**Background**

We develop toys for a brand that sells through large retail chains and renegotiates prices every year. It wants a plush puppy that walks on a wired leash, for children of three and up. The child holds a handle and presses a button. The puppy then walks, nods, wags its tail, barks and sings. It also repeats speech and answers a pat on the head.

**Goals**

- Walk forward at 50 mm/s or more on a smooth hard floor, and stand unaided when off.
- Let a standing child lead it: at least 600 mm of leash, and a button that needs no more than 3 N.
- Survive a child who holds the legs, head or tail while it runs.
- Feel like a soft toy, with no moving mechanism within a finger's reach.

**Constraints**

- Volume: 100,000 a year.
- Price: aim for 8 US dollars ex works, without cells.
- Size without leash and handle: at most 280 mm long, 200 mm wide and 270 mm high, to suit the shelf box.
- Mass: at most 650 g with cells and handle.
- Supply: three AA cells (IEC LR6, up to 14.5 mm by 50.5 mm), 4.5 V in all, reached only with a tool.
- Strength: eyes, nose, head, paws and leash must each withstand 70 N, the pull of ISO 8124-1. The paws must take it upward and sideways too.
- Use: indoors, on hard floors and short carpet, in short bursts.
- Maker: a plastics moulder with a soft-toy sewing room. Side actions in moulds must earn their cost, and hand sewing is the bottleneck, so only closing seams may be sewn by hand.

---

**What the child's hands ask for**

At the 650 g limit the dog weighs 6.4 N, which is easy to carry. The child's hands load it far more. A 70 N push sideways on a paw 70 mm below the hip makes 70 × 0.07 = 4.9 N m. That sizes legs and posts. Walking sizes only the motor.

**One motor for legs, head and tail**

Separate motors for head and tail would allow free timing, but each adds a motor, a driver, leads and a gear train. At 8 dollars I use one 130-size motor. It turns a crankshaft, and links take the nod and wag from one crank pin. The dog therefore nods and wags only while it walks.

**A paw that pushes one way**

A leg that merely swings on a fixed pivot drags back as much as it pushes. So the top of each front leg rides on a crank pin with a 5 mm throw, 24 mm above a fixed guide in a slot. The paw runs round an oval, down on the push and up on the return. The swing is asin(5/24) = 12 degrees, and the stroke 2 × 70 × sin 12° = 29 mm.

A link joins each front leg, 15 mm below its guide, to the hind leg on that side, 15 mm above its hip. With the cranks half a turn apart, diagonal legs move together. The pushing front paw lifts its shoulder and rolls weight onto the opposite hind paw, which pushes too. Front soles are slick acetal, since rubber there would trip the dog. Hind soles are ABS with four TPE studs.

**Torque, and where it stops**

The motor gives 1.1 mN m at 9,600 rpm. Four stages give 3 × 3.2 × 3.2 × 3.6 = 111:1, so the crank turns at 87 rpm with 0.073 N m at an assumed 60% efficiency. Lifting the whole 6.4 N on one 5 mm throw takes 0.032 N m. The other 0.041 N m overcomes 2.1 N of drag at a pushing paw, with the pin at its lowest (41 / (5 × 75.5/19)). A worm of the same ratio at perhaps 35% would give 0.043 N m and leave only about 0.5 N.

At stall the crank would see 0.29 N m. Sloping dogs between the last gear and the shaft, held shut by a 13 N spring, should slip near 0.15 N m. A paw held in the middle of its push then presses with about 150/5 × 19/75.5 = 8 N, and with more near the ends of its stroke. The slip torque depends on friction and must be tested.

Gears are moulded. The first and last meshes pair nylon with acetal, and the last has module 0.7 teeth, which stay in mesh when the bearings' play is taken up.

**Layers between the flanks**

Head and ears take most of the 200 mm width, and the trunk is 108 mm over its shoulders. The gearbox is therefore a flat box, 24 mm wide. Outside it on each side come crank, link and leg, with the legs 72 mm apart. Two ABS shells enclose all this, with openings for the legs. Filling packed straight round the gearbox would be cheaper, but fibre would get into the links.

**Paws pushed sideways**

Each hind leg swings on a hollow 13 mm post by a hub 12 mm long. At the post's root the stress is 4,900 N mm / 157 mm³ = 31 MPa. That leaves out the notch: the root's radius is only 0.5 mm, so the peak may be about twice that, above the yield of ABS. The radius must grow if the post cracks in the pull test. The leg is a channel with side fins 4 mm thick, and reaches 70 × 49 N mm / 132 mm³ = 26 MPa below the thigh. ABS yields at 40 to 45 MPa, and fins of 2.4 mm would bring the leg to about 40.

A front paw pushed inward pulls its crank off the shaft. The worst moment is with the pin at its lowest, 19 mm above the guide: 70 × 75.5 / 19 = 278 N. The crank's hexagon seat is 8 mm long and 0.09 mm tight. I estimate that it holds 330 N after the acetal has relaxed, which needs a test. An h9 bar can be 0.025 mm thinner, which leaves 330 × 0.065 / 0.09 = 238 N. That is too little, so the seat must be tighter or the crank locked to its shaft. The front leg itself bends over its guide, where the slot weakens it. With fins of 2.4 mm it would see 70 × 72 N mm / 104 mm³ = 48 MPa, which is above the yield of ABS. At 4 mm it sees 70 × 72 / 158 = 32 MPa, and as the fins thicken inward, the leg still fits inside the shell. With 70 N upward on the middle of a front sole, the 7.5 mm crank pin sees at most 70 × 11.5 / 41 = 20 MPa.

**A head and tail that give way**

A steel link from the left crank pin swings a rocker 18 degrees each way. A pin on the rocker, 7.5 mm from its pivot, nods the neck by about 5 degrees each way. A rigid joint would put a child's push straight into the rocker. Here the neck grips the pin through a preloaded torsion spring, which opens until one of two feet lands on the gearbox. A bar from the rocker's rear arm wags the tail, whose soft TPE core bends in the hand.

**Cells in the belly, a signal in the leash**

Cells in the handle would lighten the dog, but would send the motor's current, up to 1.4 A, through a child's leash. In the belly they sit low and midway between front and hind legs. The leash's two thin cores carry only a 3.3 V key signal, within the 50 mA that a small tactile switch stands.

A standing child's hand, 500 mm up and 350 mm behind the anchor, is about 540 mm away, so I make the leash about 680 mm long. Its moulded PVC grommet has an 8 mm square flange that bears on the shell from inside, round a 6 mm hole.

The cells' door hooks 2.4 mm over the box and is shut by one captive screw. A slide switch beside it cuts all power. Speaker, microphone and motor are bought, and plug into one board. Power leads have different connectors, so they can't be swapped. The wires of leash and microphone lie in forks on the shells, clear of the links, and the touch wire has slack at the neck.

**Cloth that moves with the legs**

Tight sleeves would brake the stride. A tuck over each paw holds 12 mm of cloth against the 11 mm that the stride draws, and a fold at the neck holds 10 mm. Sleeves are sewn all round to flanks and belly, and the belly is glued round the battery box, so fingers can't reach the links.

**Moulds, screws and the last seams**

At 100,000 a year moulds pay for nearly every hard part. Housings and legs are ABS, and side links, rocker and cranks acetal, which slides well. One mould serves both head halves, one both side links and one both cranks. Side actions go where a screw must enter across the mould's opening, as in the battery box's flanks.

Gears, motor, neck and tail staff are laid into the right gearbox half, and the left closes over them. Then come cranks, rocker, battery box, legs and body shells, and the mechanism is tested bare. Cells and door go in before the skins, since the belly flap will cover them. The skins are machine-sewn empty, the body's complete with bib, neck band and belly flap, which would otherwise each need sewing on by hand. They are then pulled on, and back, nape and neck are closed by hand. The band stays open at the back until that seam is closed, since a closed ring won't pass over the head shells. Service means cells; a deeper repair means opening the back seam.

**Check against the brief**

- Speed: 2 × 29 mm × 87/60 = 84 mm/s without slip; to be tested. On grippy floors the dog may veer, as it has no steering. That stays open: the buyer must say how much is allowed.
- Short carpet: not shown. The hind paws swing without lifting, so their drag must be measured against the 2.1 N that the motor can spare.
- Standing when off: four paws on a 72 by 92 mm base, but only three bear when the cranks stop with one front paw lower, by up to 10 mm; to be tested.
- Leash: met, about 680 mm against at least 600.
- Button: met, 1.6 N at the key against at most 3.
- Held legs, head or tail: clutch, nod spring and soft core are provided; to be tested.
- Softness: to be tested. Head, legs and tail are padded, but the trunk has only 1.5 mm of plush over a hard shell. If it feels hard, the skin must be cut larger to make room for wadding, since the shells lie close round the legs.
- Fingers: closed sleeves and a glued belly keep them out; seams to be tested.
- Size: met, about 250 long, 175 wide and 240 mm high, within 280, 200 and 270.
- Mass: met. The design figure is 529 g with cells; the pieces add up to an estimated 574 g, still under 650 g.
- Cells: met, three AA behind a screw. Side by side the largest take 43.5 by 50.5 by 14.5 mm, in a bay of 45.6 by 56 by 15.2.
- 70 N: not met yet. On the thinnest bar the crank's press fit holds an estimated 238 N of the 278 N that it needs, so it must be tighter or the crank locked. The rest is to be tested. On paper a sideways push on a front paw brings its leg to 32 MPa, under the yield of 40: the leg has 158 mm³ at its guide, and would only just reach the yield at 70 × 72 / 40 = 126 mm³. The other weak spots are the root of the hind leg's post and the grommet's flange, which overlaps its hole by only 1 mm at the flats and must grow if it pulls through. Eyes, nose and head have no sum yet, so their fixings have to be pulled too.
- Hand sewing: met, since only the closing seams are left to the hand: back, with the ends of the neck band, nape and neck. Whether the neck seam can be reached easily under the band has to be tried.
- Price: not costed; a priced parts list must come before release. One motor, shared moulds and a signal-only leash serve it; 49 screws work against it.
- Volume: moulds and machine-sewn skins suit 100,000 a year.

design.py (build123d, millimetres) builds the pieces and their assembly, and ends with product, the parts list, where each made piece names the folder of its shop programs. Its other words: bodies: what moves as one, the first standing still; joins: how the copies of a body hold; joints: a tree, each at 0 in the pose drawn; stops: copies that meet at the end of a range; loops: pins that close a linkage; couples: gears, screws, belts and cables; springs: their two ends; cables: drawn only; order: each copy with the way it comes from, and how far; show: about six seconds of the product at work; slings: cloth or cord fast to two bodies; yearly: how many are made in a year; spec: the ratings, loads, sizes and flows of such a product; drives: what moves each axis. Part 1 of 4:

FILE: design.py
"""Plush walking puppy with a wired leash. The dog looks along -Y; its left side is +X."""
import math
from collections import namedtuple
from functools import cache
from itertools import accumulate

from build123d import *


# ================================================================ sizes: the plush
# A lump is an egg about its centre: half width, (front, back), (down, up), fullness in plan and in height, lean about X.
Lump = namedtuple("Lump", "at wide deep high plan rise lean", defaults=(2, 2, 0))
# A form is lumps that flow together over `blend`, lofted in rings about its spine; `floor` flattens it from below.
Form = namedtuple("Form", "lumps blend spine rings spokes floor", defaults=(None,))

PLUSH, CLOTH = 1.5, 1
BELLY_Z, SEAM_Z = 47, 72
TRACK = 36  # from the middle to each leg
HIP_Y, HIP_Z = 92, 70
FRONT_LIMB, HIND_LIMB = (18, 19), (16, 21)  # half width and half depth at the seam
SLEEVE_BEND = (28, 56)  # a sleeve follows its leg below the first height, and the trunk above the second
SLEEVE_SCOOP_Z, PAW_FLOOR_Z = 56, 4
LAP, ALLOWANCE, LAP_DEPTH = 8, 5, 1  # at a seam one panel dips and runs on under the other, and the pile is pressed flat between them
TUCK_Z, TUCK_GAP, TUCK_DEEP = 10.4, 0.4, 5.7  # a tuck over the cushion of each paw holds 12 of cloth; the stride draws 11 at most
CUSHION_Y, CUSHION_LONG, CUSHION_INSET, CUSHION_R = -4, 23.5, 0.6, 3  # the sole carries the dog, and the cushion's pile only brushes the floor
NECK_FOLD, NECK_FLARE = 5, 12  # a fold under the neck band holds 10 of cloth; the nod draws 4.5, and a push on the head 5.5

# The head has a frame of its own, pitched nose down, with its origin on the seam from ear to ear.
HEAD_CENTRE, HEAD_PITCH = (0, -15, 177), 15
HEAD_PLACE = Location(HEAD_CENTRE, (HEAD_PITCH, 0, 0))
NECK_R, NECK_Y, NECK_TOP, NECK_FOOT = 42, 5, -47, -55
EYE_D, EYE_DOME, EYE_WALL, EYE_BRIM = 19, 5.5, 2.5, (1.3, 0.8)
EYE_AT, EYE_TOE, EYE_RISE = (32, -43, 5), 24, 5
NOSE_AT, NOSE_RISE = (0, -77, -10), 24
NOSE_OUTLINE = ((0, 8.5), (8, 8), (14, 3.5), (12, -4), (6, -8.5), (0, -10))
NOSE_DOME, NOSE_WALL = 10, 2
NOSTRIL_AT, NOSTRIL_R, CLEFT_Y, CLEFT_D = (5.5, -4.5, 9.5), 2.5, -10.2, 2
STEM_D, STEM_CORE, STEM_LONG, STEM_HOLE = 5, 2, 7, 5.6
LOCK_D, LOCK_THICK, LOCK_HIGH, LOCK_TEETH, LOCK_DEPTHS = 11.5, 0.2, 1.3, 6, (1.5, 1.5, 0.9)  # push-on washers behind each eye and the nose
BLAZE_EDGE = ((0, 61), (11, 60), (20, 56.5), (27, 50), (30, 40), (29.5, 28), (26, 16), (22.5, 7), (20, -2))
MUZZLE_EDGE = ((0, 4.6), (12, 3.8), (20, 1.4), (25, -2.6), (32, -5.6), (41, -10), (46, -20), (43, -32), (35, -42), (27, -52))
TONGUE_WIDE, TONGUE_LONG, TONGUE_AT, TONGUE_DROOP = 22, 28, (0, -46, -43.3), -2
EYE_PLACES = [Pos(side * EYE_AT[0], *EYE_AT[1:]) * Rot(0, 0, side * EYE_TOE) * Rot(90 - EYE_RISE, 0, 0) for side in (1, -1)]
NOSE_PLACE = Location(NOSE_AT, (90 - NOSE_RISE, 0, 0))

HEAD = Form((
    Lump((0, 0, 0), 62, (49, 64), (60, 62), 2.2, 2.15),  # skull
    Lump((0, -37, -22), 43, (37, 30), (19, 19), 2, 2.3, -8),  # cheeks
    Lump((0, -52, -17), 29, (27.5, 24), (21.5, 17.5), 2.2, 2.3),  # snout
    Lump((0, NECK_Y, -40), NECK_R, (NECK_R, NECK_R), (20, 20), 2, 8),  # neck
), 7, ((0, -24, -10), (0, 14, -10)), 48, 56)

# The tail stands along Z of its own frame.
TAIL_Y, TAIL_Z, TAIL_LEAN, TAIL_R = 112, 119, 30, 13
TAIL_SEAM, TAIL_NOTCH = -2.3, (3.5, -3.2)
TAIL_PLACE = Location((0, TAIL_Y, TAIL_Z), (-TAIL_LEAN, 0, 0))
TAIL = Form((
    Lump((0, 0, 2), TAIL_R, (TAIL_R, TAIL_R), (18, 40), 2, 4),
    Lump((0, -1, 40), 15, (15, 15), (24, 21)),
), 6, ((0, 0, -2), (0, -1, 46)), 24, 24)

TRUNK = Form((
    Lump((0, 45, 83), 45, (82, 86), (39, 47), 3, 2.6),  # barrel
    Lump((0, -8, 84), 33, (33, 30), (39, 40), 2.2, 2.3),  # breast
    Lump(tuple((HEAD_PLACE * Pos(0, NECK_Y, NECK_FOOT - 6)).position), NECK_R, (NECK_R, NECK_R), (26, 16), 2, 6, HEAD_PITCH),  # neck
    *(Lump((side * TRACK, y, SEAM_Z), wide, (deep, deep), (14, high), 2, 2.4)  # shoulders and haunches
      for side in (1, -1) for y, (wide, deep), high in ((0, FRONT_LIMB, 43), (HIP_Y, HIND_LIMB, 38))),
), 6, ((0, 0, 90), (0, 92, 88)), 56, 56, BELLY_Z)

# The bib and its lace lie over the chest, and bridge its creases.
CAPE = Form((Lump((0, 10, 83), 43, (45, 25), (39, 47), 2.8, 2.6), *TRUNK.lumps[1:3], *TRUNK.lumps[3:7:2]), 14, ((0, -8, 100), (0, 4, 100)), 36, 96)
BIB_TOP_Z, BIB_WIDE, BIB_DEEP, BIB_FULL = 113, 44, 21, 3
BIB_BACK_Y, BIB_LAP = -3, 4
LACE_WIDE, LACE_DEEP, LACE_FULL = 47, 30, 2.6
SCALLOP_R, SCALLOPS, EYELETS, EYELET_D, EYELET_RING = 8.5, 9, 5, 2, 3.6
PICOTS, PICOT_D, PICOT_RING, PICOT_SPREAD = 5, 1.2, 6.6, 100
PLEATS, PLEAT_HIGH = 14, 2
BAND_WIDE, BAND_LAP = 9, 2


def paw(wide):
    return Lump((0, -4, 14), wide, (26, 24), (17, 18), 2.3, 2.6), *(Lump((side * 10, -18, 15), wide - 11, (14, 14), (11, 12), 2, 2.4) for side in (1, -1))


LEG_SPINE = ((0, -4, 17), (0, 0, 74))
FRONT_LEG = Form((Lump((0, 0, 62), FRONT_LIMB[0], (FRONT_LIMB[1],) * 2, (54, 30), 2, 5), *paw(24)), 7, LEG_SPINE, 34, 32, PAW_FLOOR_Z)
HIND_LEG = Form((Lump((0, 0, 66), HIND_LIMB[0], (HIND_LIMB[1],) * 2, (50, 26), 2, 5), Lump((0, 2, 26), 14, (16, 16), (16, 14), 2, 3), *paw(21)), 7, LEG_SPINE, 34, 32, PAW_FLOOR_Z)

# An ear hangs along -Y of its own frame and bulges toward +Z.
EAR = Form((Lump((0, -6, 0), 27, (44, 58), (23, 23), 2.4, 2.3),), 1, ((0, -24, 0), (0, 30, 0)), 30, 32)
EAR_ROOT, EAR_SPLAY, EAR_TURN, EAR_PLUSH = (57, -6, 168), 18, 24, 2
EAR_PLACES = [Pos(side * EAR_ROOT[0], *EAR_ROOT[1:]) * Rot(0, -side * EAR_SPLAY, 0) * Rot(0, 0, side * EAR_TURN)
              * Location(Plane((0, 0, 0), x_dir=(0, side, 0), z_dir=(side, 0, 0))) for side in (1, -1)]

# ================================================================ sizes: the handle
# It lies along X of its own frame, from the root of the nozzle; the seam is at Z = 0.
HANDLE_PLACE = Pos(127, -12, 32.5) * Rot(0, 0, 11) * Rot(0, 16, 0) * Rot(14, 0, 0)
HANDLE_HALF, HANDLE_EDGE = 10.5, 3.5
HEEL, HEEL_R = (22.5, 0), 23
TOES = [(x, side * y) for x, y in ((33, 17.3), (43.3, 7.2)) for side in (1, -1)]
TOE_LOBE_R, TOE_R, TOE_DOME = 11, 6.3, 2.5
RING_X, RING_R, RING_TUBE = 56, 30, 6.3
NOZZLE_D, NOZZLE_LONG, CORD_D = 9, 10, 2.4
PAD_X, PAD_SPREAD, PAD_R, PAD_TIP_X, PAD_TIP_R, PAD_PROUD = 16.5, 12, 10.3, 26.5, 7.5, 3.5
REST_X, REST_SPREAD, REST_R, REST_HALF = 77, 14, 5, 3
HANDLE_SCREWS = [(23, 18.6), (23, -18.6), (RING_X, RING_R), (RING_X, -RING_R), (RING_X + RING_R, 0)]
HANDLE_SPIGOT, FLANGE, FLANGE_THICK = 2, 1, 1.2
KEY_AT, KEY_BOARD, KEY_BOARD_Z = (19, 0), (18, 26), -2.2
KEY_SCREWS, KEY_LEADS = [(0, 9), (0, -9)], (-6.8, 1.8)
KEY_SIDE, KEY_BODY, KEY_HIGH, KEY_PLUNGER_D, KEY_STEM, KEY_TRAVEL = 6, 3.5, 7.3, 3.5, (2.4, 1.8), 0.25  # 6 x 6 x 7.3 tactile switch with a square stem
BUTTON_FLOAT = 0.4  # the button rides on the key, so far under the cover that it never holds the key down
STOP_AF, STOP_D, STOP_LONG, STOP_X = 4.6, 5.8, 6, 1.3  # a square stop is moulded onto the cord, and lies between two forks
LEASH_CORE_D = 0.7  # the cord has two cores and a polyester strand in a sheath of 0.5

# The leash is about 680 long. It leaves the flank, hangs in a hank, touches the floor and rises to the handle.
HANK_AT, HANK_LEAN, HANK_LOOPS, HANK_REACH, HANK_BEND, HANK_TWIST = (68, 30, 64), -3, 4, 16, 7.6, 40
LEASH_LEAD = [(60, 35, 85), (63, 35, 74)]
LEASH_FALL = [(76, 27, 47), (76, 28, 30), (74, 28, 13), (79, 25, 4), (89, 19, 5), (99, 1, 21)]

# ================================================================ sizes: the mechanism, all of it
# Gearbox and linkage are drawn from the side: a point is (y, z) of the dog, and their Z is the dog's X.
SIDE = Location(Plane.YZ)
WALL, DRAFT, PLAY = 1.6, 1, 0.25
SHUT_OFF = 3  # the lean of an opening's edge, where steel shuts on steel
CORNER_R, ROOT_R = 0.8, 0.5  # inside corners between walls, and at the roots of ribs and bosses that stand close
SCREW_D, PILOT_D, CLEAR_D, WELL_D, BOSS_D = 2.3, 1.85, 2.6, 5.2, 5  # 2.3 mm thread-forming screws
SCREW_LONG, SHORT_SCREW, FLANGE_HEAD_D = 8, 6, 7.5
JOURNAL_D, POST_D, HIP_POST_D, RIB, GUSSET = 5, 9, 13, 1.4, (22, 27)
BOARD_THICK = 1.2


def polar(origin, length, angle):
    return origin[0] + length * math.cos(math.radians(angle)), origin[1] + length * math.sin(math.radians(angle))


def bearing(a, b):
    return math.degrees(math.atan2(b[1] - a[1], b[0] - a[0]))


def knee(a, from_a, b, from_b, hand):
    """The joint between two links that start at a and b."""
    span = math.dist(a, b)
    return polar(a, from_a, bearing(a, b) + hand * math.degrees(math.acos((from_a**2 + span**2 - from_b**2) / (2 * from_a * span))))


# gear train, 111 : 1, greased
MODULE, PRESSURE_ANGLE, BACKLASH, SHIFT = 0.5, 20, 0.06, 0.4
OUTPUT_MODULE = 0.7  # the last stage has coarser teeth: its contact ratio is still 1.15 with all play of its bearings taken up
MOTOR_TEETH, CROWN_TEETH, PINION_TEETH, WHEEL_TEETH, OUTPUT_TEETH = 8, 24, 10, 32, 36
MOTOR_SHIFT, MOTOR_PINION_LONG = 0.3, 4.5
CROWN_FACE, CROWN_TIP_X, CROWN_ROOT_X, CROWN_TOOTH = (5.9, 7), -1.7, -2.8, (1.2, 0.34)
WHEEL_THICK, CROWN_PINION_LONG, PINION_LONG, OUTPUT_THICK = 2.8, 4.4, 6.4, 5
CROWN_BACK_X = CROWN_ROOT_X - WALL
SECOND_X, THIRD_X, OUTPUT_X = -7.7, -4.2, 0  # where each wheel begins
GEAR_PIN_D, GEAR_PIN_LONG, GEAR_BORE, GEAR_HUB_D, GEAR_HUB_END, THRUST_DS = 2, 24, 2.15, 4, 6, (4.4, 3.9)
GUIDE, HIP = (0, HIP_Z), (HIP_Y, HIP_Z)
CRANK_RISE, THROW = 24, 5
CRANK = polar(GUIDE, CRANK_RISE, 90)
STAGE = MODULE * (PINION_TEETH + WHEEL_TEETH) / 2
THIRD = polar(CRANK, OUTPUT_MODULE * (PINION_TEETH + OUTPUT_TEETH) / 2, -40)
SECOND = polar(THIRD, STAGE, 25)
CROWN = polar(SECOND, STAGE, -40)
RATIOS = list(accumulate((-OUTPUT_TEETH / PINION_TEETH, -WHEEL_TEETH / PINION_TEETH, -WHEEL_TEETH / PINION_TEETH, CROWN_TEETH / MOTOR_TEETH), lambda a, b: a * b))

# 130 motor
MOTOR_LONG, MOTOR_D, MOTOR_FLATS, MOTOR_SHAFT_D, MOTOR_SHAFT_LONG, MOTOR_SHAFT_OUT = 25, 20.1, 15.1, 2, 38, 10
MOTOR_NOSE, MOTOR_TAIL, MOTOR_TERMINALS = (6.15, 1.7), (10, 2.3), (8.5, 1.4, 5)
MOTOR_Y, MOTOR_Z = CROWN[0] + 5 + MOTOR_SHAFT_OUT, CROWN[1]
MOTOR_RPM, MOTOR_TORQUE, MOTOR_STALL, TRAIN_EFFICIENCY = 9600, 0.0011, 0.0043, 0.6  # at 4.5 V, N m

# crankshaft and its clutch: the spring's 13 N hold the output gear's 45 degree dogs in the ring; at 0.15 N m the gear slides back 0.8 and slips
SHAFT_AF, SHAFT_LONG, SHAFT_TIP_D, SHAFT_BORE, SLEEVE_D, SLEEVE_X = 3, 46, 2.4, 3.6, 5.4, -5
SHAFT_GRIP, SHAFT_SEAT = 0.09, 8  # a crank's straight seat is so much tighter than the drawn h9 hexagon bar, and so long
CLUTCH_D, CLUTCH_THICK, CLUTCH_HUB_D, DOGS, DOG_FACE, DOG_TOOTH, DOG_HIGH = 13.6, 2.2, 6.4, 6, (4.2, 6.8), (2.6, 0.8), 0.9
CLUTCH_X = OUTPUT_X + OUTPUT_THICK + 0.1
CLIP_X, CLIP_D, CLIP_THICK, GROOVE_D, GROOVE_WIDE = 11.8, 6, 0.6, 2.3, 0.65  # two DIN 6799 clips take the spring's thrust
SPRING_D, SPRING_WIRE, SPRING_COILS, SPRING_FREE = 5.4, 0.7, 4.5, 9.3
SPRING_FITTED = CLIP_X + SLEEVE_X
CRANK_HUB_D, CRANK_HUB_X, CRANK_X, CRANK_THICK = 8, 13, 21.5, 3
CRANK_PIN_D, CRANK_FILLET, OUTPUT_RECESS_D = 7.5, 0.4, 19

# legs
LEG_THICK, LEG_WIDE, LEG_WEB, EYE_R = 4, 13, 1.6, 4.5
THIGH_WIDE, THIGH_ENDS, FIN_THICK, FIN_HIGH = 18, (-10, 4), 4, (2, 6.5)
LINK_ARM, LINK_THICK, LINK_WIDE, LINK_KNEES = 15, 3.2, 6, ((15, 12), (55, 15))
LEG_IN, LEG_OUT = TRACK - LEG_THICK / 2, TRACK + LEG_THICK / 2
LINK_X = LEG_IN - LINK_THICK - PLAY
HIP_HUB_X, HUB_WALL, HUB_PLAY = 22, 1.7, 0.2  # each leg bears on its crank pin or hip post by a long hub; the spigot beyond only takes the screw
FOOT, FOOT_THICK, FOOT_BOSS_HIGH = (14, 12), 2.2, 11
SOLE, SOLE_Y, SOLE_RECESS, TREAD_D, TREAD_AT = (17, 19), -1, 2.4, 7, (7, 8)
SOLE_EDGE, SOLE_KEY, SOLE_SHORTER, TREAD_PROUD, TREAD_WEB = 2.5, (9, 1), 1.5, 0.5, 1
LEG_FILL_Z = (46, 63)  # the wadding ends below the side link on the inner side, and below the trunk's seam on the outer
LEG_TOP = math.hypot(CRANK_RISE, THROW)
LINK_SPAN = (HIP_Y, 2 * LINK_ARM)
PINS = {side: polar(CRANK, -side * THROW, 0) for side in (1, -1)}
FRONT_STRIDE = {side: bearing(GUIDE, PINS[side]) - 90 for side in (1, -1)}
LINK_FRONT = {side: polar(GUIDE, LINK_ARM, FRONT_STRIDE[side] - 90) for side in (1, -1)}
LINK_HIND = {side: knee(HIP, LINK_ARM, LINK_FRONT[side], math.hypot(*LINK_SPAN), -1) for side in (1, -1)}
HIND_STRIDE = {side: bearing(HIP, LINK_HIND[side]) - 90 for side in (1, -1)}

# rocker, with the neck and the tail that it works
ROCKER, NECK_PIVOT = (17, 114), (4, 127)
ROCKER_FRONT, ROCKER_REAR, ROCKER_REAR_ANGLE, ROCKER_NOD = 16, 26.5, 110, 7.5
ROCKER_HUB, ROCKER_STEP, ROCKER_JOURNAL_D, ROCKER_PAD_D = 8, 1.5, 7.5, 16
SHORT_LINK, SHORT_LINK_WIDE, SHORT_LINK_THICK = 20, 11.5, 1
SHORT_LINK_X = CRANK_X + CRANK_THICK + 0.2
BAR_THICK, RIVET_D = 2.5, 3
BAR_X = CRANK_X - BAR_THICK - 0.2
PIN_D, NECK_PIN_LONG, NOD_PIN_LONG, NOD_PIN_END = 3, 28, 30, 22
STAFF_Y, STAFF_D, STAFF_LONG, STAFF_COLLAR_D = 108, 4.4, 11, 8
TAIL_ARM, TAIL_ARM_D, TAIL_ARM_LONG, TAIL_FIN = (STAFF_Y, 83), 5.2, 26, 4
CORE_D, CORE_ENDS, CORE_TAPER, BLADE_Z, BLADE_THICK = 8, (3, 48), 1.5, 26, 4.4
BAR_EYE, BAR_FLARE = 5.5, 28
NECK_HALF, NECK_WEB, NECK_HUB_D, SADDLE_HALF, SADDLE_LAP = 10, 2.4, 8, 9, 5
PLATFORM_R, PLATFORM_THICK, ARCH = 28, 3, ((-12.5, 13.5), (13, 13.5))
NECK_STOPS = (((-13.5, 111.3), 31, 6.5), ((28, 125), 0, -7))  # the place on the gearbox, its slope there, and the nod at which a foot lands on it
# The nod spring grips the rocker's pin with 72 N mm, which is 0.12 N m at the head and twice what the nod takes. At 7 N on the pin the neck stands on a foot.
NOD_WIRE, NOD_COIL_R, NOD_COILS, NOD_PITCH, NOD_PRELOAD = 1, 3.5, 5, 1.1, 50
NOD_PEG, NOD_LUG, NOD_LEG = 11, 9, 18  # along the neck's arm: from the pivot to the coil, and from there to the lug and to the legs' ends
ROCKER_MID = knee(ROCKER, ROCKER_FRONT, CRANK, SHORT_LINK, -1)
ROCKER_TOP = knee(ROCKER, ROCKER_FRONT, PINS[1], SHORT_LINK, -1)
ROCKER_ANGLE = bearing(ROCKER_TOP, ROCKER)
NOD_ANGLE = bearing(NECK_PIVOT, ROCKER) - bearing(ROCKER_MID, ROCKER)
NOD_PIN = polar(ROCKER, ROCKER_NOD, ROCKER_ANGLE + NOD_ANGLE)
NOD_ARM = math.dist(NECK_PIVOT, NOD_PIN)
NOD_SPLAY = math.degrees(math.asin((NOD_COIL_R - (PIN_D + NOD_WIRE + HUB_PLAY) / 2) / (NOD_ARM - NOD_PEG)))
NOD_WRAP = 360 * NOD_COILS + 180 + 2 * NOD_SPLAY
RIVET = polar(ROCKER, ROCKER_REAR, ROCKER_ANGLE + ROCKER_REAR_ANGLE - 180)

# gearbox
CASE_HALF, CASE_FOOT_Z, CASE_REAR_TOP_Z, CASE_CORNER, CASE_EDGE = 12, 62, 104, 3, 0.5
CASE_IN = CASE_HALF - WALL
CASE_SCREWS = [(-16.5, 101.5), (21, 72.5), (56, 106), (80, 78), (116, 95)]
WIRE_EYE, WIRE_EYE_D, WIRE_EYE_LONG = (73, 114), 3.8, 3  # an open eye on the left half gathers the wires that cross the gearbox
SHELL_SCREWS = [(-17, 84), (34, 119), (97, 97)]
SHELL_BOSS_D, SHELL_PLAYS, COLLAR = 8.1, (0.5, 0.1, 0.5), 1.2  # the middle collar locates a shell's boss, and the outer two leave room for shrinkage
# The third gear's pin locates the left half. The neck pin clocks it, in a slot that points at that pin, and the other two pins have room.
PIN_FIT, PIN_ROOM, PIN_SLOT = 0.02, 0.16, 0.5
BOARD_AT, BOARD_SIZE, BOARD_STAND, BOARD_HOLES = (52, 91), (60, 34), 4, [(26, 13), (-26, 0)]
SOCKETS = {"supply": (18, -12), "motor": (-8, -12), "touch": (17, 12), "microphone": (7, 12), "speaker": (-12, 12), "leash": (-22, 12)}  # on the board
WIRE_D, WIRE_BEND = 1, 3.6
# A JST connector is the span of its outer pins, and the width, depth and height over the board of its socket and of its plug.
Connector = namedtuple("Connector", "span socket plug")
PH2, PH3 = Connector(2, (5.9, 4.5, 6), (4.8, 3.4, 8)), Connector(4, (7.9, 4.5, 6), (6.8, 3.4, 8))
EH2, ZH2 = Connector(2.5, (7.5, 3.8, 6), (6.2, 2.8, 8.1)), Connector(1.5, (4.5, 3.5, 4.5), (3.4, 2.4, 5.6))
# Each lead that carries power has a connector of its own kind; the motor's leaves its middle way empty. The three signal leads have the same pin-out.
SIGNALS = ("touch", "microphone", "leash")
CONNECTORS = {"supply": EH2, "motor": PH3, "speaker": ZH2, **dict.fromkeys(SIGNALS, PH2)}

# battery box, for three AA (IEC LR6) cells
CELL_D, CELL_LONG, CELL_PITCH = 14.3, 50.3, 15
BAY_Y, BAY = 46, (45.6, 56, 15.2)
BOX_Z = BELLY_Z + PLUSH
CELL_Z, BOX_TOP = BOX_Z + CELL_D / 2 + 0.5, BOX_Z + BAY[2] + WALL
BAY_FRONT, BAY_REAR = BAY_Y - BAY[1] / 2, BAY_Y + BAY[1] / 2
DECK_HALF, DECK_FRONT, DECK_REAR, DOOR_SCREW_Y, SWITCH_Y = 15, -9, 85, 11, -2.5
GLUE_LAND, LEDGE_HALF, LEDGE_RISE = 4, 22.5, 1.1  # the belly's edge is glued to the deck, and to a ledge at each end of the bay
DOOR_HALF, DOOR_EAR_R, HOOK_HALF, HOOK_LAP, DOOR_SLIDE = 23.6, 4.5, 8, 2.7, 2.7
DOOR_TAB_HALF, DOOR_RIB, DOOR_RIB_GAP, DOOR_RIB_SLOPE = 11.5, (1.1, 4.5), 0.7, 2  # a wide tab at each end of the door, and two ribs between the cells
HOOK_Y, HOOK_Z = BAY_REAR + 2 * WALL + DOOR_SLIDE + 0.4, BOX_Z + WALL + 0.15
KEEPER_D, KEEPER_BORE, KEEPER_THICK = 5, 1.56, 0.5
DOOR_SCREW_LONG, DOOR_THREAD, DOOR_NECK_D = 12, 5, 1.6  # a captive screw: its neck slides in the keeper's lip, and its thread can't pass back
KEEPER_SLOT = KEEPER_THICK + DOOR_THREAD + 0.3
WING_HALF, WING_OUT, WING_Z = 18, 3, 54
BOX_SCREW, BOX_BOSS_X, BOX_SCREW_X = (BAY_Y, WING_Z + BOSS_D / 2), 28.6, 29.9  # a screw ties each shell to the box, so that its ribs stay under the wing
SWITCH_BODY, SWITCH_EARS, SWITCH_HOLES, SWITCH_KNOB, SWITCH_KNOB_LONG, SWITCH_TRAVEL = (12.7, 6.7, 5.8), (23.4, 0.5), 19, 3, 6, 2  # a 3 A slide switch
SWITCH_STAND, SWITCH_LUG, SWITCH_PITCH, SWITCH_SCREW_D, SWITCH_SCREW_LONG = 4.8, 2.5, 4.7, 2, 5
CONTACT_THICK, CONTACT_WIDE, CONTACT_HIGH, CONTACT_TAB, CONTACT_SLOT = 0.3, 12.6, 15, (3, 6), 0.5
BARB, BARB_Y, BARB_LONG, CRUSH_WIDE, CRUSH_LONG = 0.1, 9, 1.5, 0.8, 3
DIMPLE_D, DIMPLE_HIGH, TAB_HOLE_D, TAB_HOLE_Y = 1.8, 0.9, 1.4, CONTACT_HIGH + CONTACT_TAB[1] - 1.6
CONTACT_Z = BOX_Z + BAY[2] - CONTACT_HIGH
CONTACT_REACH = BAY[1] / 2 - (CELL_Z - BOX_Z) * math.tan(math.radians(DRAFT / 2)) - CONTACT_THICK
# A cell's pip bears on a dimple. Its spring presses with 4 to 6 N on a cell of 49.2 to 50.5, and goes solid before it can set.
CELL_SPRING_D, CELL_SPRING_WIRE, CELL_SPRING_COILS, CELL_SPRING_FREE = 4.6, 0.45, 4, 8
CELL_SPRING_FITTED = 2 * CONTACT_REACH - DIMPLE_HIGH - CELL_LONG
FLAP_HALF, FLAP_NECK_HALF, FLAP_ENDS, FLAP_CORNER = 26, 15, (-11, 88), 4
TAPE, TAPE_AT = (6, 12), (8.2, 2)

CASE_OUTLINE = [(-24, 70), (-13, CASE_FOOT_Z), (10, CASE_FOOT_Z), (BAY_FRONT - 2, BOX_TOP + 0.1), (BAY_REAR + 2, BOX_TOP + 0.1), (82, CASE_FOOT_Z), (116, CASE_FOOT_Z),
                (120, 70), (120, CASE_REAR_TOP_Z), (92, CASE_REAR_TOP_Z), (40, 125), (21, 125), (11, 136), (-7, 136), (-9, 114), (-24, 105)]

# body shells and head shells
SHELL_DEPTH, SHELL_WALL = 2, 2
# A shell's well is its place, the foot of its boss, and the floor on which the screw's head lies.
SHELL_WELLS = [*((at, CASE_HALF, CASE_HALF + WALL) for at in SHELL_SCREWS), (BOX_SCREW, BOX_BOSS_X, BOX_SCREW_X)]
GATE_SINK = 1.2  # the gate lies on a flat at the rump, clear of the plush
SPEAKER_AT, SPEAKER_D, SPEAKER_THICK, SPEAKER_X, SPEAKER_EARS = (54, 103), 27, 4.5, 29, 16.6
MIC_AT, MIC_D, MIC_THICK, MIC_X = (54, 108), 6, 2.7, 32
LEASH_AT, GROMMET_D, GROMMET_X, GROMMET_LONG = (34, 89), 6, 35, 16
GROMMET_FLANGE, GROMMET_THICK = 8, 3  # square, so that the cord can't turn
LEASH_X, LEASH_SCREW = GROMMET_X - GROMMET_THICK, polar(LEASH_AT, 6.5, 180)
LEASH_CLIPS, MIC_CLIPS = [((47, 85), 0), ((66, 85), 10), ((79, 99), 90)], [((75, 93), 90)]  # forks on the shells, and the way that the wires run through each
WIRE_CLIP_X, WIRE_CLIP_DEEP = 34.5, 4
SKULL_AT, SKULL_R, SKULL_WALL, SKULL_FLOOR, SKULL_CROWN = (10, 2), 50, 1.5, -34, 50.5  # in the head's frame
SKULL_SCREWS, SKULL_WIRE, FLOOR_WALL = [(28, 24), (-31, -18)], 30.5, 2.4
TOUCH_D, TOUCH_THICK, TOUCH_WIRE = 20, 0.3, 7


# ================================================================ lofting the stuffed forms
def flow(a, b, blend):
    """The lesser of two distances, rounded over where they come within blend of each other."""
    near = max(blend - abs(a - b), 0)
    return min(a, b) - near * near / (4 * blend)


def ease(t):
    t = min(max(t, 0), 1)
    return t * t * (3 - 2 * t)


def outside(form, x, y, z):
    """About how far a point lies outside a form."""
    least = math.inf
    for (cx, cy, cz), wide, deep, high, plan, rise, lean in form.lumps:
        u, v, w = x - cx, y - cy, z - cz
        if lean:
            c, s = math.cos(math.radians(lean)), math.sin(math.radians(lean))
            v, w = v * c + w * s, w * c - v * s
        size = ((abs(u / wide) ** plan + abs(v / deep[v > 0]) ** plan) ** (rise / plan) + abs(w / high[w > 0]) ** rise) ** (1 / rise)
        least = flow(least, math.hypot(u, v, w) * (1 - 1 / size) if size else -wide, form.blend)
    return least if form.floor is None else -flow(-least, z - form.floor, 4)


def normal(form, p):
    return Vector(*(outside(form, *(p + step)) - outside(form, *(p - step)) for step in (Vector(0.5, 0, 0), Vector(0, 0.5, 0), Vector(0, 0, 0.5)))).normalized()


def surface(form, start, way):
    """Where a line from a point inside leaves the form."""
    (x, y, z), (u, v, w) = start, Vector(way).normalized()
    run = step = 64
    while step > 0.002:
        step /= 2
        run += step if outside(form, x + run * u, y + run * v, z + run * w) < 0 else -step
    return Vector(x + run * u, y + run * v, z + run * w)


@cache
def meridians(form):
    """Points and normals at even steps from one end of the spine to the other, on each spoke."""
    a, b = map(Vector, form.spine)
    along, across = (b - a).normalized(), Vector(1, 0, 0)
    lines = []
    for spoke in range(form.spokes):
        turn = 2 * math.pi * (spoke + 0.5) / form.spokes
        out = across * math.sin(turn) - across.cross(along) * math.cos(turn)

        def point(t):  # 0 to 1 fans out from the first end, 1 to 2 runs along the spine, 2 to 3 closes the other end
            fan = math.pi / 2 * (min(t, 1) + max(t - 2, 0))
            return surface(form, a + (b - a) * min(max(t - 1, 0), 1), out * math.sin(fan) - along * math.cos(fan))

        marks = [0.04 + 2.92 * k / 60 for k in range(61)]
        fine = [point(t) for t in marks]
        run = [0, *accumulate((q - p).length for p, q in zip(fine, fine[1:]))]
        line = []
        for ring in range(form.rings):
            s = run[-1] * ring / (form.rings - 1)
            k = min(sum(r <= s for r in run), 60) - 1
            p = point(marks[k] + (marks[k + 1] - marks[k]) * (s - run[k]) / (run[k + 1] - run[k]))
            line.append((p, normal(form, p)))
        lines.append(line)
    return lines


def strode(p, stride):
    """A point of a leg's sleeve, which follows the leg below the belly and hangs plumb above it."""
    hip = Vector(0, 0, HIP_Z)
    return hip + (p - hip).rotate(Axis.X, stride * ease((SLEEVE_BEND[1] - p.Z) / (SLEEVE_BEND[1] - SLEEVE_BEND[0])))


def lofted(rings):
    """A solid through rings of points; the two small end rings are laid flat."""
    count = len(rings[0])
    for end in (0, -1):
        ring, quarter = rings[end], count // 4
        middle = sum(ring, Vector()) / count
        way = (ring[0] - ring[2 * quarter]).cross(ring[quarter] - ring[3 * quarter]).normalized()
        rings[end] = [p - way * (p - middle).dot(way) for p in ring]

    def half(ring, first):
        points = [ring[(first + k) % count] for k in range(-1, count // 2 + 2)]
        return Edge.make_spline(points[1:-1], [(points[2] - points[0]) / 2, (points[-1] - points[-3]) / 2], parameters=list(range(count // 2 + 1)), scale=False)

    return Solid.make_loft([Wire([half(ring, 0), half(ring, count // 2)]) for ring in rings])


@cache
def stuffed(form, depth=0, stride=0, seams=()):
    """The solid that lies `depth` under a form's surface, and dips toward each seam. A seam is (the way into the panel, where it lies along that way)."""
    def dip(p):
        return LAP_DEPTH * max((ease(1 - (p.dot(Vector(way)) - at) / LAP) for way, at in seams), default=0)
    return lofted([[strode(p - n * (depth + dip(p)), stride) for p, n in ring] for ring in zip(*meridians(form))])


@cache
def pleated(lift):
    """The chest as the lace lies on it: flat under the bib, and in pleats beyond."""
    def pleat(p):
        beyond = (abs(p.X / BIB_WIDE) ** BIB_FULL + (max(BIB_TOP_Z - p.Z, 0) / BIB_DEEP) ** BIB_FULL) ** (1 / BIB_FULL) - 1
        return PLEAT_HIGH * min(max(2 * beyond, 0), 1) * math.sin(PLEATS / 2 * math.atan2(p.X, CAPE.spine[0][2] - p.Z)) ** 2
    return lofted([[p + n * (lift + pleat(p)) for p, n in ring] for ring in zip(*meridians(CAPE))])


# ================================================================ features that many pieces have
FAR, REACH = 400, 100
FRONT = Plane.XZ  # its normal looks forward, along -Y


def prism(sketch):
    """A sketch pushed right through."""
    way = sketch.face().normal_at()
    return Solid.extrude(sketch.face().translate(-way * FAR / 2), way * FAR)


def beyond(plane):
    """All that lies on the side to which a plane looks."""
    return Solid.make_box(FAR, FAR, FAR, Plane(plane.from_local_coords((-FAR / 2, -FAR / 2, 0)), plane.x_dir, plane.z_dir))


def boss(at, d, z0, z1, plane=Plane.XY, draft=DRAFT / 2):
    """A round boss or cored hole, d across at z0 and drafted toward z1."""
    foot, high = Plane(plane.from_local_coords((*at, z0)), plane.x_dir, plane.z_dir * math.copysign(1, z1 - z0)), abs(z1 - z0)
    return Solid.make_cone(d / 2, d / 2 - high * math.tan(math.radians(draft)), high, foot) if draft else Solid.make_cylinder(d / 2, high, foot)


def seat(at, d, z0, z1, plane=Plane.XY):
    """A pin, or a short seat, which has no draft."""
    return boss(at, d, z0, z1, plane, 0)


def bore(at, d, z0, z1, plane=Plane.XY):
    """A hole that is d across at z0, and widens toward its mouth at z1."""
    return boss(at, d, z0, z1, plane, -DRAFT / 2)


def pilot(at, mouth, floor, plane=Plane.XY):
    """The hole in which a screw forms its thread."""
    return boss(at, PILOT_D + 0.05, mouth, floor, plane)


def rib(xs, ys, z0, z1, plane=Plane.XY, draft=DRAFT / 2):
    """A rib or pocket between two xs and two ys at z0, drafted toward z1."""
    (x0, x1), (y0, y1), way, lean = sorted(xs), sorted(ys), math.copysign(1, z1 - z0), abs(z1 - z0) * math.tan(math.radians(draft))
    foot = Plane(plane.from_local_coords((x0, y1 if way > 0 else y0, z0)), plane.x_dir, plane.y_dir * -way)
    return Solid.make_wedge(x1 - x0, abs(z1 - z0), y1 - y0, lean, lean, x1 - x0 - lean, y1 - y0 - lean, foot)


def opening(xs, ys, z0, z1, plane=Plane.XY):
    """An opening whose edges lean, since the mould's halves shut on each other there. It has its size at z1, and widens toward the parting at z0."""
    more = abs(z1 - z0) * math.tan(math.radians(SHUT_OFF))
    return rib(*((min(ends) - more, max(ends) + more) for ends in (xs, ys)), z0, z1, plane, SHUT_OFF)


def lead_in(at, d, z, way, plane=Plane.XY, size=0.3):
    """The chamfer at the mouth z of a hole that runs on toward `way`."""
    return boss(at, d + 2 * size, z, z + way * (size + 0.01), plane, 45)


def level(part, z):
    """The flat faces of a part at a height."""
    return part.faces().filter_by(Plane.XY).filter_by_position(Axis.Z, *about(z, 0.01))


def roots(faces):
    """The edges along which bosses and ribs stand on some faces."""
    return [edge for face in faces for wire in face.inner_wires() for edge in wire.edges()]


def inside_corners(part, where):
    """The edges at which two faces of a part meet in a hollow corner, and whose middles lie where a test holds."""
    normals = {}
    for face in part.faces():
        for edge in face.edges():
            if where(edge @ 0.5):
                normals.setdefault(edge, []).append(face.normal_at(edge @ 0.5))
    return [edge for edge, ways in normals.items() if ways[0].get_angle(ways[-1]) > 30 and part.is_inside(edge @ 0.5 + (ways[0] - ways[-1]) * 0.02)]


def about(middle, half):
    return middle - half, middle + half


def both(half_outline):
    """An outline that is the same on both sides of its Y axis, from the points of one side."""
    return [(-x, y) for x, y in half_outline[::-1] if x] + list(half_outline)


def bar(points, width):
    """The outline of a flat link of even width through some points."""
    with BuildSketch() as outline:
        for a, b in zip(points, points[1:]):
            with Locations(Location(((a[0] + b[0]) / 2, (a[1] + b[1]) / 2), (0, 0, bearing(a, b)))):
                Rectangle(math.dist(a, b), width)
        with Locations(*points):
            Circle(width / 2)
    return outline.sketch


def mirrored(piece, plane):
    with BuildPart() as other:
        add(piece.mirror(plane))
    return other.part


# ================================================================ the plush
# A panel is (outer face, pad, plane of its rim, outline, thickness).
Panel = namedtuple("Panel", "outer pad rim outline thick", defaults=(PLUSH,))


def lapped(form, rim, outline, *seams):
    """A panel whose seam allowances run on past its seams, under the next panels."""
    return Panel(stuffed(form, 0, 0, seams), stuffed(form, PLUSH, 0, seams), rim, outline)


def plush(panel):
    with BuildPart() as piece:
        add(panel.outer)
        add(panel.pad, mode=Mode.SUBTRACT)
        add(prism(panel.outline), mode=Mode.INTERSECT)
        add(beyond(panel.rim), mode=Mode.INTERSECT)
    return piece.part


def region(*curves):
    """A face bounded by splines through lists of points, and by straight lines from each to the next."""
    with BuildSketch() as outline:
        with BuildLine():
            for points, following in zip(curves, (*curves[1:], curves[0])):
                if len(points) > 1:
                    Spline(*points)
                Line(points[-1], following[0])
        make_face()
    return outline.sketch


def patch(xs, ys):
    return region(*([corner] for corner in ((xs[0], ys[0]), (xs[1], ys[0]), (xs[1], ys[1]), (xs[0], ys[1]))))


def pattern(plane, shape, *cuts):
    """The outline of a panel as it is seen on a plane."""
    with BuildSketch(plane) as outline:
        add(shape)
        for cut in cuts:
            add(cut, mode=Mode.SUBTRACT)
    return outline.sketch


def disc(at, half_wide, half_high=None):
    with BuildSketch() as outline:
        with Locations(at):
            Ellipse(half_wide, half_high) if half_high else Circle(half_wide)
    return outline.sketch


def stem_hole(place, lift):
    """The hole for an eye's or the nose's stem, in a layer whose middle lies `lift` over the head's form."""
    way = Plane(place).z_dir
    middle = surface(HEAD, place.position - way * STEM_LONG, way) + way * lift
    return disc((middle.X, middle.Z), STEM_HOLE / 2)


def muzzle_outline():
    return region(both(MUZZLE_EDGE))


def face_panel():
    holes = [stem_hole(place, -PLUSH / 2) for place in (*EYE_PLACES, NOSE_PLACE)]
    return lapped(HEAD, FRONT.offset(-LAP), pattern(FRONT, patch(about(0, REACH), (NECK_TOP, REACH)), *holes), ((0, -1, 0), 0))


def blaze_panel():
    return Panel(stuffed(HEAD, -PLUSH), stuffed(HEAD), FRONT, pattern(FRONT, region(both(BLAZE_EDGE)), muzzle_outline()))


def muzzle_panel():
    return Panel(stuffed(HEAD, -PLUSH), stuffed(HEAD), FRONT,
                 pattern(FRONT, muzzle_outline(), patch(about(0, REACH), (-REACH, NECK_TOP)), stem_hole(NOSE_PLACE, PLUSH / 2)))


def crown_panel(side):
    """The left one runs under the right, along the seam that closes the head's skin."""
    outline = pattern(FRONT, patch((-LAP * (side > 0), side * REACH), (NECK_TOP, REACH)))
    return lapped(HEAD, FRONT.reverse(), outline, *[((1, 0, 0), 0)] * (side > 0))


def ear_panel(side, depth, thick):
    """A layer of an ear. Its root is cut where it meets the head."""
    to_head = Plane(HEAD_PLACE.inverse() * EAR_PLACES[side < 0])
    root = []
    for line in meridians(EAR):
        points = [p - n * (depth + thick) for p, n in line]
        if points[len(points) // 2].Z > 4:
            gaps = [outside(HEAD, *to_head.from_local_coords(p)) for p in points]
            k = next(k for k, gap in enumerate(gaps) if gap < 0)
            root.append(points[k - 1] + (points[k] - points[k - 1]) * (gaps[k - 1] / (gaps[k - 1] - gaps[k])))
    root = sorted((p.X, p.Y) for p in root)
    outline = region(root, [(REACH, root[-1][1])], [(REACH, -REACH)], [(-REACH, -REACH)], [(-REACH, root[0][1])])
    return Panel(stuffed(EAR, depth), stuffed(EAR, depth + thick), Plane.XY, outline, thick)


def flank_panel(side):
    """Its lower allowance lies inside belly and sleeves. The left one also runs under the right, along the seam that closes the skin, and is notched there for the tail's staff."""
    left, tail = side > 0, Location((TAIL_Y, TAIL_Z), -TAIL_LEAN)
    cuts = [Location(HEAD_CENTRE[1:], HEAD_PITCH) * patch(about(0, REACH), (NECK_FOOT, REACH)), tail * patch(about(0, 2 * TAIL_R), (TAIL_SEAM, TAIL_R))]
    if left:
        cuts += [disc(LEASH_AT, GROMMET_D / 2 + 0.2), tail * patch(about(0, TAIL_NOTCH[0]), (TAIL_NOTCH[1], 0))]
    outline = pattern(Plane.YZ, patch((-REACH, HIP_Y + REACH), (SEAM_Z - LAP, 2 * REACH)), *cuts)
    return lapped(TRUNK, Plane((-LAP * left, 0, 0), z_dir=(side, 0, 0)), outline, ((0, 0, 1), SEAM_Z), *[((1, 0, 0), 0)] * left)


def belly_panel():
    """It is sewn all round the inner side of each sleeve, which runs on inside as the allowance, and is glued to the battery box round its window."""
    legs = [cut for side in (1, -1) for y, (wide, deep), way in ((0, FRONT_LIMB, -1), (HIP_Y, HIND_LIMB, 1)) for cut in (
        disc((side * TRACK, y), wide, deep),
        region(*([(side * (TRACK + x), y + way * v)] for x, v in ((0, 1 - deep), (2 * wide, 1 - deep), (2 * wide, 2 * deep), (wide, deep + 10), (-wide / 3, deep - 1.5)))))]
    with BuildSketch() as window:
        with Locations((0, BAY_Y)):
            RectangleRounded(2 * DOOR_HALF + 1.2, BAY[1] + 2 * WALL + 2.6, 3)
        with Locations((0, (DECK_FRONT + DECK_REAR) / 2)):
            RectangleRounded(2 * (DECK_HALF - 3), DECK_REAR - DECK_FRONT - 7, 2)
    return Panel(stuffed(TRUNK), stuffed(TRUNK, PLUSH), Plane.XY.offset(SEAM_Z).reverse(), pattern(Plane.XY, patch(about(0, REACH), (-REACH, HIP_Y + REACH)), *legs, window.sketch))


def limb(side, hind):
    """A leg's form, its stride, and the plane of the floor as it goes with the leg."""
    form, stride = (HIND_LEG, HIND_STRIDE[side]) if hind else (FRONT_LEG, FRONT_STRIDE[side])
    return form, stride, Plane(Pos(0, 0, HIP_Z) * Rot(stride, 0, 0) * Pos(0, 0, -HIP_Z))


def sleeve(side, hind, depth, seams):
    """The solid that lies `depth` under a leg's cloth: leg and paw, the root of the tuck, and the cushion that stands on the sole."""
    form, stride, ground = limb(side, hind)
    wide, under = surface(form, (0, CUSHION_Y, TUCK_Z), (1, 0, 0)).X - CUSHION_INSET, depth + LAP_DEPTH / 2 * len(seams)

    def oval(z, less):
        return pattern(ground.offset(z), disc((0, CUSHION_Y), wide - less, CUSHION_LONG - less))

    with BuildPart() as solid:
        extrude(oval(PAW_FLOOR_Z + under, under), TUCK_Z - TUCK_GAP / 2 - PAW_FLOOR_Z - 2 * under)
        fillet(solid.edges().filter_by(GeomType.ELLIPSE), CUSHION_R - under)
        extrude(oval(TUCK_Z - CUSHION_R, TUCK_DEEP + under), 3 * CUSHION_R)
        add(stuffed(form, depth, stride, seams) & beyond(ground.offset(TUCK_Z + TUCK_GAP / 2 + under)))
    return solid.part


def sleeve_panel(side, hind, outer):
    """Half of a leg's sleeve. The inner half runs under the outer, and ends inside the belly, below the links."""
    (_, stride, _), way, rim, seams = limb(side, hind), 1 if hind else -1, Plane((0, 0, 0), z_dir=(side, 0, 0)), ()
    # The hole for the sole's screw is trimmed as a slit across the cushion, whose ends are stitched shut
    cuts = [Location((0, HIP_Z), stride) * patch(about(0, BOSS_D / 2 + 0.5), (-REACH, PAW_FLOOR_Z + LAP_DEPTH + PLUSH - HIP_Z))]
    if not outer:
        rim, seams = rim.offset(LAP).reverse(), (((-side, 0, 0), 0),)
        cuts.append(region([(way * 14, SEAM_Z + 1)], [(way * 6, SLEEVE_SCOOP_Z)], [(-way * REACH, SLEEVE_SCOOP_Z)], [(-way * REACH, SEAM_Z + 1)]))
    return Panel(sleeve(side, hind, 0, seams), sleeve(side, hind, PLUSH, seams), rim, pattern(Plane.YZ, patch(about(0, REACH), (-REACH / 5, SEAM_Z)), *cuts))


def tail_panel(side):
    left = side > 0
    return lapped(TAIL, Plane((-ALLOWANCE * left, 0, 0), z_dir=(side, 0, 0)), pattern(Plane.YZ, patch(about(0, REACH), (TAIL_SEAM, REACH))), *[((1, 0, 0), 0)] * left)


def hem(wide, deep, full, count):
    """Points at even steps along the lower edge of the bib or the lace."""
    turns = [math.pi * k / 200 for k in range(201)]
    fine = [(-wide * math.copysign(abs(math.cos(t)) ** (2 / full), math.cos(t)), BIB_TOP_Z - deep * abs(math.sin(t)) ** (2 / full)) for t in turns]
    run = [0, *accumulate(math.dist(a, b) for a, b in zip(fine, fine[1:]))]
    return [fine[min(range(201), key=lambda i: abs(run[i] - run[-1] * k / (count - 1)))] for k in range(count)]


def bib_panel():
    collar = [(HEAD_PLACE * Pos(*polar((0, NECK_Y), NECK_R + 2 * CLOTH, angle), NECK_FOOT + BIB_LAP)).position for angle in range(-20, -161, -20)]
    outline = region(hem(BIB_WIDE, BIB_DEEP, BIB_FULL, 15), [(BIB_WIDE, collar[0].Z)], [(p.X, p.Z) for p in collar], [(-BIB_WIDE, collar[0].Z)])
    return Panel(stuffed(CAPE, -2 * CLOTH), stuffed(CAPE, -CLOTH), FRONT.offset(-BIB_BACK_Y), pattern(FRONT, outline), CLOTH)


def lace_panel():
    """It lines the bib, and stands out below it in scallops, each but the outermost two with a flower of eyelets and a row of small ones along its edge."""
    scallops = hem(LACE_WIDE, LACE_DEEP, LACE_FULL, SCALLOPS + 2)[2:-2]
    with BuildSketch(FRONT) as outline:
        add(region(hem(LACE_WIDE + 2, LACE_DEEP + 2, LACE_FULL, 15)))
        with Locations(*scallops):
            Circle(SCALLOP_R)
        with Locations(*scallops[1:-1]):
            with PolarLocations(EYELET_RING, EYELETS, -90):
                Circle(EYELET_D / 2, mode=Mode.SUBTRACT)
            with PolarLocations(PICOT_RING, PICOTS, -90 - PICOT_SPREAD / 2, PICOT_SPREAD, endpoint=True):
                Circle(PICOT_D / 2, mode=Mode.SUBTRACT)
    return Panel(pleated(CLOTH), pleated(0), FRONT.offset(-BIB_BACK_Y), outline.sketch, CLOTH)


def make_face_plush():
    return plush(face_panel())


def make_blaze():
    return plush(blaze_panel())


def make_muzzle():
    return plush(muzzle_panel())


def make_left_crown():
    return plush(crown_panel(1))


def make_right_crown():
    return plush(crown_panel(-1))


def make_left_ear():
    return plush(ear_panel(1, 0, EAR_PLUSH))


def make_right_ear():
    return plush(ear_panel(-1, 0, EAR_PLUSH))


def make_left_ear_lining():
    return plush(ear_panel(1, EAR_PLUSH, CLOTH))


def make_right_ear_lining():
    return plush(ear_panel(-1, EAR_PLUSH, CLOTH))


def make_left_flank():
    return plush(flank_panel(1))


def make_right_flank():
    return plush(flank_panel(-1))


def make_belly():
    return plush(belly_panel())


def make_tail_sleeve_left():
    return plush(tail_panel(1))


def make_tail_sleeve_right():
    return plush(tail_panel(-1))


def make_bib():
    return plush(bib_panel())

def make_lace():
    return plush(lace_panel())


def make_left_front_sleeve_outer():
    return plush(sleeve_panel(1, hind=False, outer=True))


def make_left_front_sleeve_inner():
    return plush(sleeve_panel(1, hind=False, outer=False))


def make_left_hind_sleeve_outer():
    return plush(sleeve_panel(1, hind=True, outer=True))


def make_left_hind_sleeve_inner():
    return plush(sleeve_panel(1, hind=True, outer=False))


def make_right_front_sleeve_outer():
    return plush(sleeve_panel(-1, hind=False, outer=True))


def make_right_front_sleeve_inner():
    return plush(sleeve_panel(-1, hind=False, outer=False))


def make_right_hind_sleeve_outer():
    return plush(sleeve_panel(-1, hind=True, outer=True))


def make_right_hind_sleeve_inner():
    return plush(sleeve_panel(-1, hind=True, outer=False))


def hoop(outer_r, thick, wide):
    """A strip of cloth, closed to a ring."""
    with BuildPart() as strip:
        with BuildSketch():
            Circle(outer_r)
            Circle(outer_r - thick, mode=Mode.SUBTRACT)
        extrude(amount=wide)
    return strip.part


def gusset_line(more=0):
    """The middle of the neck gusset's cloth, as (radius, height): the allowance inside the flanks, the fold, and the allowance inside the head."""
    r, middle, half = NECK_R - LAP_DEPTH - PLUSH / 2, (NECK_TOP + NECK_FOOT) / 2, PLUSH
    fold = [(r, middle - half), (r - NECK_FOLD, middle - half), (r - NECK_FOLD, middle + half), (r, middle + half)]
    return [(r, NECK_FOOT - ALLOWANCE - more), *fold, polar(fold[-1], NECK_TOP + ALLOWANCE + more - fold[-1][1], 90 - NECK_FLARE)]


def make_neck_gusset(more=0):
    with BuildPart() as gusset:
        with BuildSketch(Plane.XZ):
            with BuildLine():
                FilletPolyline(*gusset_line(more), radius=PLUSH / 2 + 0.3)
            trace(line_width=PLUSH)
        revolve(axis=Axis.Z)
    return gusset.part


def make_neck_band():
    return hoop(NECK_R + CLOTH, CLOTH, BAND_WIDE)


def make_tongue():
    with BuildPart() as tongue:
        with BuildSketch():
            with Locations((0, TONGUE_WIDE / 2 - TONGUE_LONG)):
                Circle(TONGUE_WIDE / 2)
            Rectangle(TONGUE_WIDE, TONGUE_LONG - TONGUE_WIDE / 2, align=(Align.CENTER, Align.MAX))
        extrude(amount=PLUSH)
    return tongue.part


def make_belly_flap():
    with BuildPart() as flap:
        with BuildSketch() as outline:
            with Locations((0, BAY_Y)):
                Rectangle(2 * FLAP_HALF, BAY[1] + 2 * WALL - 1)
            with Locations((0, sum(FLAP_ENDS) / 2)):
                Rectangle(2 * FLAP_NECK_HALF, FLAP_ENDS[1] - FLAP_ENDS[0])
            fillet(outline.vertices(), FLAP_CORNER)
        extrude(amount=PLUSH)
    return flap.part


def head_filling(front):
    """Fibre between the head shells and the plush."""
    with BuildPart() as filling:
        add(stuffed(HEAD, PLUSH))
        add(beyond(FRONT if front else FRONT.reverse()), mode=Mode.INTERSECT)
        add(beyond(Plane.XY.offset(SKULL_FLOOR)), mode=Mode.INTERSECT)
        with Locations((0, *SKULL_AT)):
            Sphere(SKULL_R, mode=Mode.SUBTRACT)
        for place in (*EYE_PLACES, NOSE_PLACE) if front else ():
            stem = (place * Pos(0, 0, -STEM_LONG / 2)).position
            add(seat((stem.X, stem.Z), LOCK_D + 2, -stem.Y - STEM_LONG / 2 - 1.5, FAR / 2, FRONT), mode=Mode.SUBTRACT)
    return filling.part


def make_face_filling():
    return head_filling(True)


def make_crown_filling():
    return head_filling(False)


def make_leg_filling(side, hind):
    """A collar of bonded wadding that is stretched over the foot, and fills the leg from the tuck up to the belly."""
    (form, stride, ground), all_over = limb(side, hind), about(0, REACH)
    with BuildPart() as filling:
        add(stuffed(form, PLUSH, stride))
        add(rib(all_over, all_over, TUCK_Z + TUCK_GAP / 2 + PLUSH, LEG_FILL_Z[1], ground, 0), mode=Mode.INTERSECT)
        add(rib((-side * BOSS_D / 2, side * (LEG_THICK / 2 + FIN_HIGH[1])), about(0, THIGH_WIDE / 2), 0, HIP_Z, ground, 0), mode=Mode.SUBTRACT)
        add(rib((-side * REACH, side * LEG_THICK), all_over, LEG_FILL_Z[0], HIP_Z, ground, 0), mode=Mode.SUBTRACT)
    return filling.part


def make_tail_filling():
    with BuildPart() as filling:
        add(stuffed(TAIL, PLUSH))
        add(beyond(Plane.XY.offset(CORE_ENDS[0])), mode=Mode.INTERSECT)
        add(make_tail_core() + seat((0, 0), STAFF_D + 1, 0, STAFF_LONG), mode=Mode.SUBTRACT)
    return filling.part


# ================================================================ eyes and nose
def stem(root):
    """The stem into which a lock washer's teeth bite."""
    return [bore((0, 0), STEM_D, 0.5 - STEM_LONG, root), boss((0, 0), STEM_D, 0.5 - STEM_LONG, -STEM_LONG, draft=45)]


def make_eye():
    """A dome whose thin brim bears on the plush, with a cored stem."""
    r, roof, (brim, thick) = EYE_D / 2, EYE_DOME - EYE_WALL, EYE_BRIM
    with BuildPart() as eye:
        with BuildSketch(Plane.XZ):
            with BuildLine():
                TangentArc((0, EYE_DOME), (r, thick), tangent=(1, 0))
                Polyline((r, thick), (r + brim, thick), (r + brim, 0), (r - 2.4, 0), (r - 2.6, 0.6), (STEM_D / 2 + 1.5, roof - 0.5), (0, roof - 0.5), (0, EYE_DOME))
            make_face()
        revolve(axis=Axis.Z)
        add(stem(roof))
        add(boss((0, 0), STEM_CORE, -STEM_LONG, roof), mode=Mode.SUBTRACT)
    return eye.part


def nose_dome(less):
    """The nose as a loft of its outline, which shrinks toward the tip."""
    outline = both(NOSE_OUTLINE)[:-1] + [NOSE_OUTLINE[-1]]
    wide, high = max(x for x, _ in outline), max(abs(y) for _, y in outline)
    turns = [math.radians(t) for t in range(4, 85, 10)]
    return lofted([[Vector(x * (1 - less / wide) * math.cos(t) ** 0.8, y * (1 - less / high) * math.cos(t) ** 0.8, (NOSE_DOME - less) * (math.sin(t) - math.sin(turns[0])) - less / 4)
                    for x, y in outline] for t in turns])


def make_nose():
    with BuildPart() as nose:
        add(nose_dome(0))
        add(nose_dome(NOSE_WALL), mode=Mode.SUBTRACT)
        add(stem(NOSE_DOME - NOSE_WALL))
        add(boss((0, 0), STEM_CORE, -STEM_LONG, NOSE_DOME - 2 * NOSE_WALL), mode=Mode.SUBTRACT)
        with Locations(*[(side * NOSTRIL_AT[0], *NOSTRIL_AT[1:]) for side in (1, -1)]):
            Sphere(NOSTRIL_R, mode=Mode.SUBTRACT)
        add(boss((0, CLEFT_Y), CLEFT_D, 0, NOSE_DOME, draft=-2 * DRAFT), mode=Mode.SUBTRACT)
    return nose.part


def make_lock_washer():
    """Its teeth lean back, so that a pull on the stem drives them in."""
    r, root, tip = LOCK_D / 2, LOCK_D / 2 - 1.5, STEM_D / 2 + 0.01
    with BuildPart() as washer:
        with BuildSketch(Plane.XZ):
            Polygon((r, 0), (root, 0), (tip, LOCK_THICK - LOCK_HIGH), (tip, -LOCK_HIGH), (root, -LOCK_THICK), (r, -LOCK_THICK), align=None)
        revolve(axis=Axis.Z)
        with BuildSketch():
            with PolarLocations(root / 2, LOCK_TEETH):
                Rectangle(root - 0.2, 0.4)
        extrude(amount=-LOCK_HIGH, mode=Mode.SUBTRACT)
    return washer.part


# ================================================================ gears, clutch and cranks
def gear(teeth, shift, addendum=1.1, module=MODULE):
    """An involute outline with a tooth on +X."""
    pitch, angle = module * teeth / 2, math.radians(PRESSURE_ANGLE)
    base, tip, root = pitch * math.cos(angle), pitch + module * (addendum + shift), pitch - module * (1.25 - shift)
    thick = module * (math.pi / 2 + 2 * shift * math.tan(angle)) - BACKLASH

    def flank(r, tooth, hand):
        roll = math.acos(min(base / r, 1))
        half = thick / (2 * pitch) + math.tan(angle) - angle - math.tan(roll) + roll
        return polar((0, 0), r, 360 * tooth / teeth + hand * math.degrees(half))

    radii = (base, (base + tip) / 2, tip)
    with BuildSketch() as outline:
        with BuildLine():
            for tooth in range(teeth):
                ThreePointArc(*(flank(r, tooth, -1) for r in radii))
                Line(flank(tip, tooth, -1), flank(tip, tooth, 1))
                ThreePointArc(*(flank(r, tooth, 1) for r in radii[::-1]))
                Polyline(flank(base, tooth, 1), flank(root, tooth, 1), flank(root, tooth + 1, -1), flank(base, tooth + 1, -1))
        make_face()
    return outline.sketch


def pinion(module=MODULE):
    return gear(PINION_TEETH, SHIFT, 0.9, module)


def face_teeth(count, radii, widths, z0, z1):
    """Radial teeth on the face of a wheel."""
    section = Face(Wire.make_polygon([(radii[0], hand * width / 2, z) for hand, width, z in ((-1, widths[0], z0), (1, widths[0], z0), (1, widths[1], z1), (-1, widths[1], z1))]))
    return [Solid.extrude(section, (radii[1] - radii[0], 0, 0)).rotate(Axis.Z, 360 * k / count) for k in range(count)]


def make_motor_pinion():
    with BuildPart() as wheel:
        extrude(gear(MOTOR_TEETH, MOTOR_SHIFT, 0.8), MOTOR_PINION_LONG, (0, 0, 1))
        add(seat((0, 0), MOTOR_SHAFT_D - 0.05, 0, MOTOR_PINION_LONG), mode=Mode.SUBTRACT)
    return wheel.part
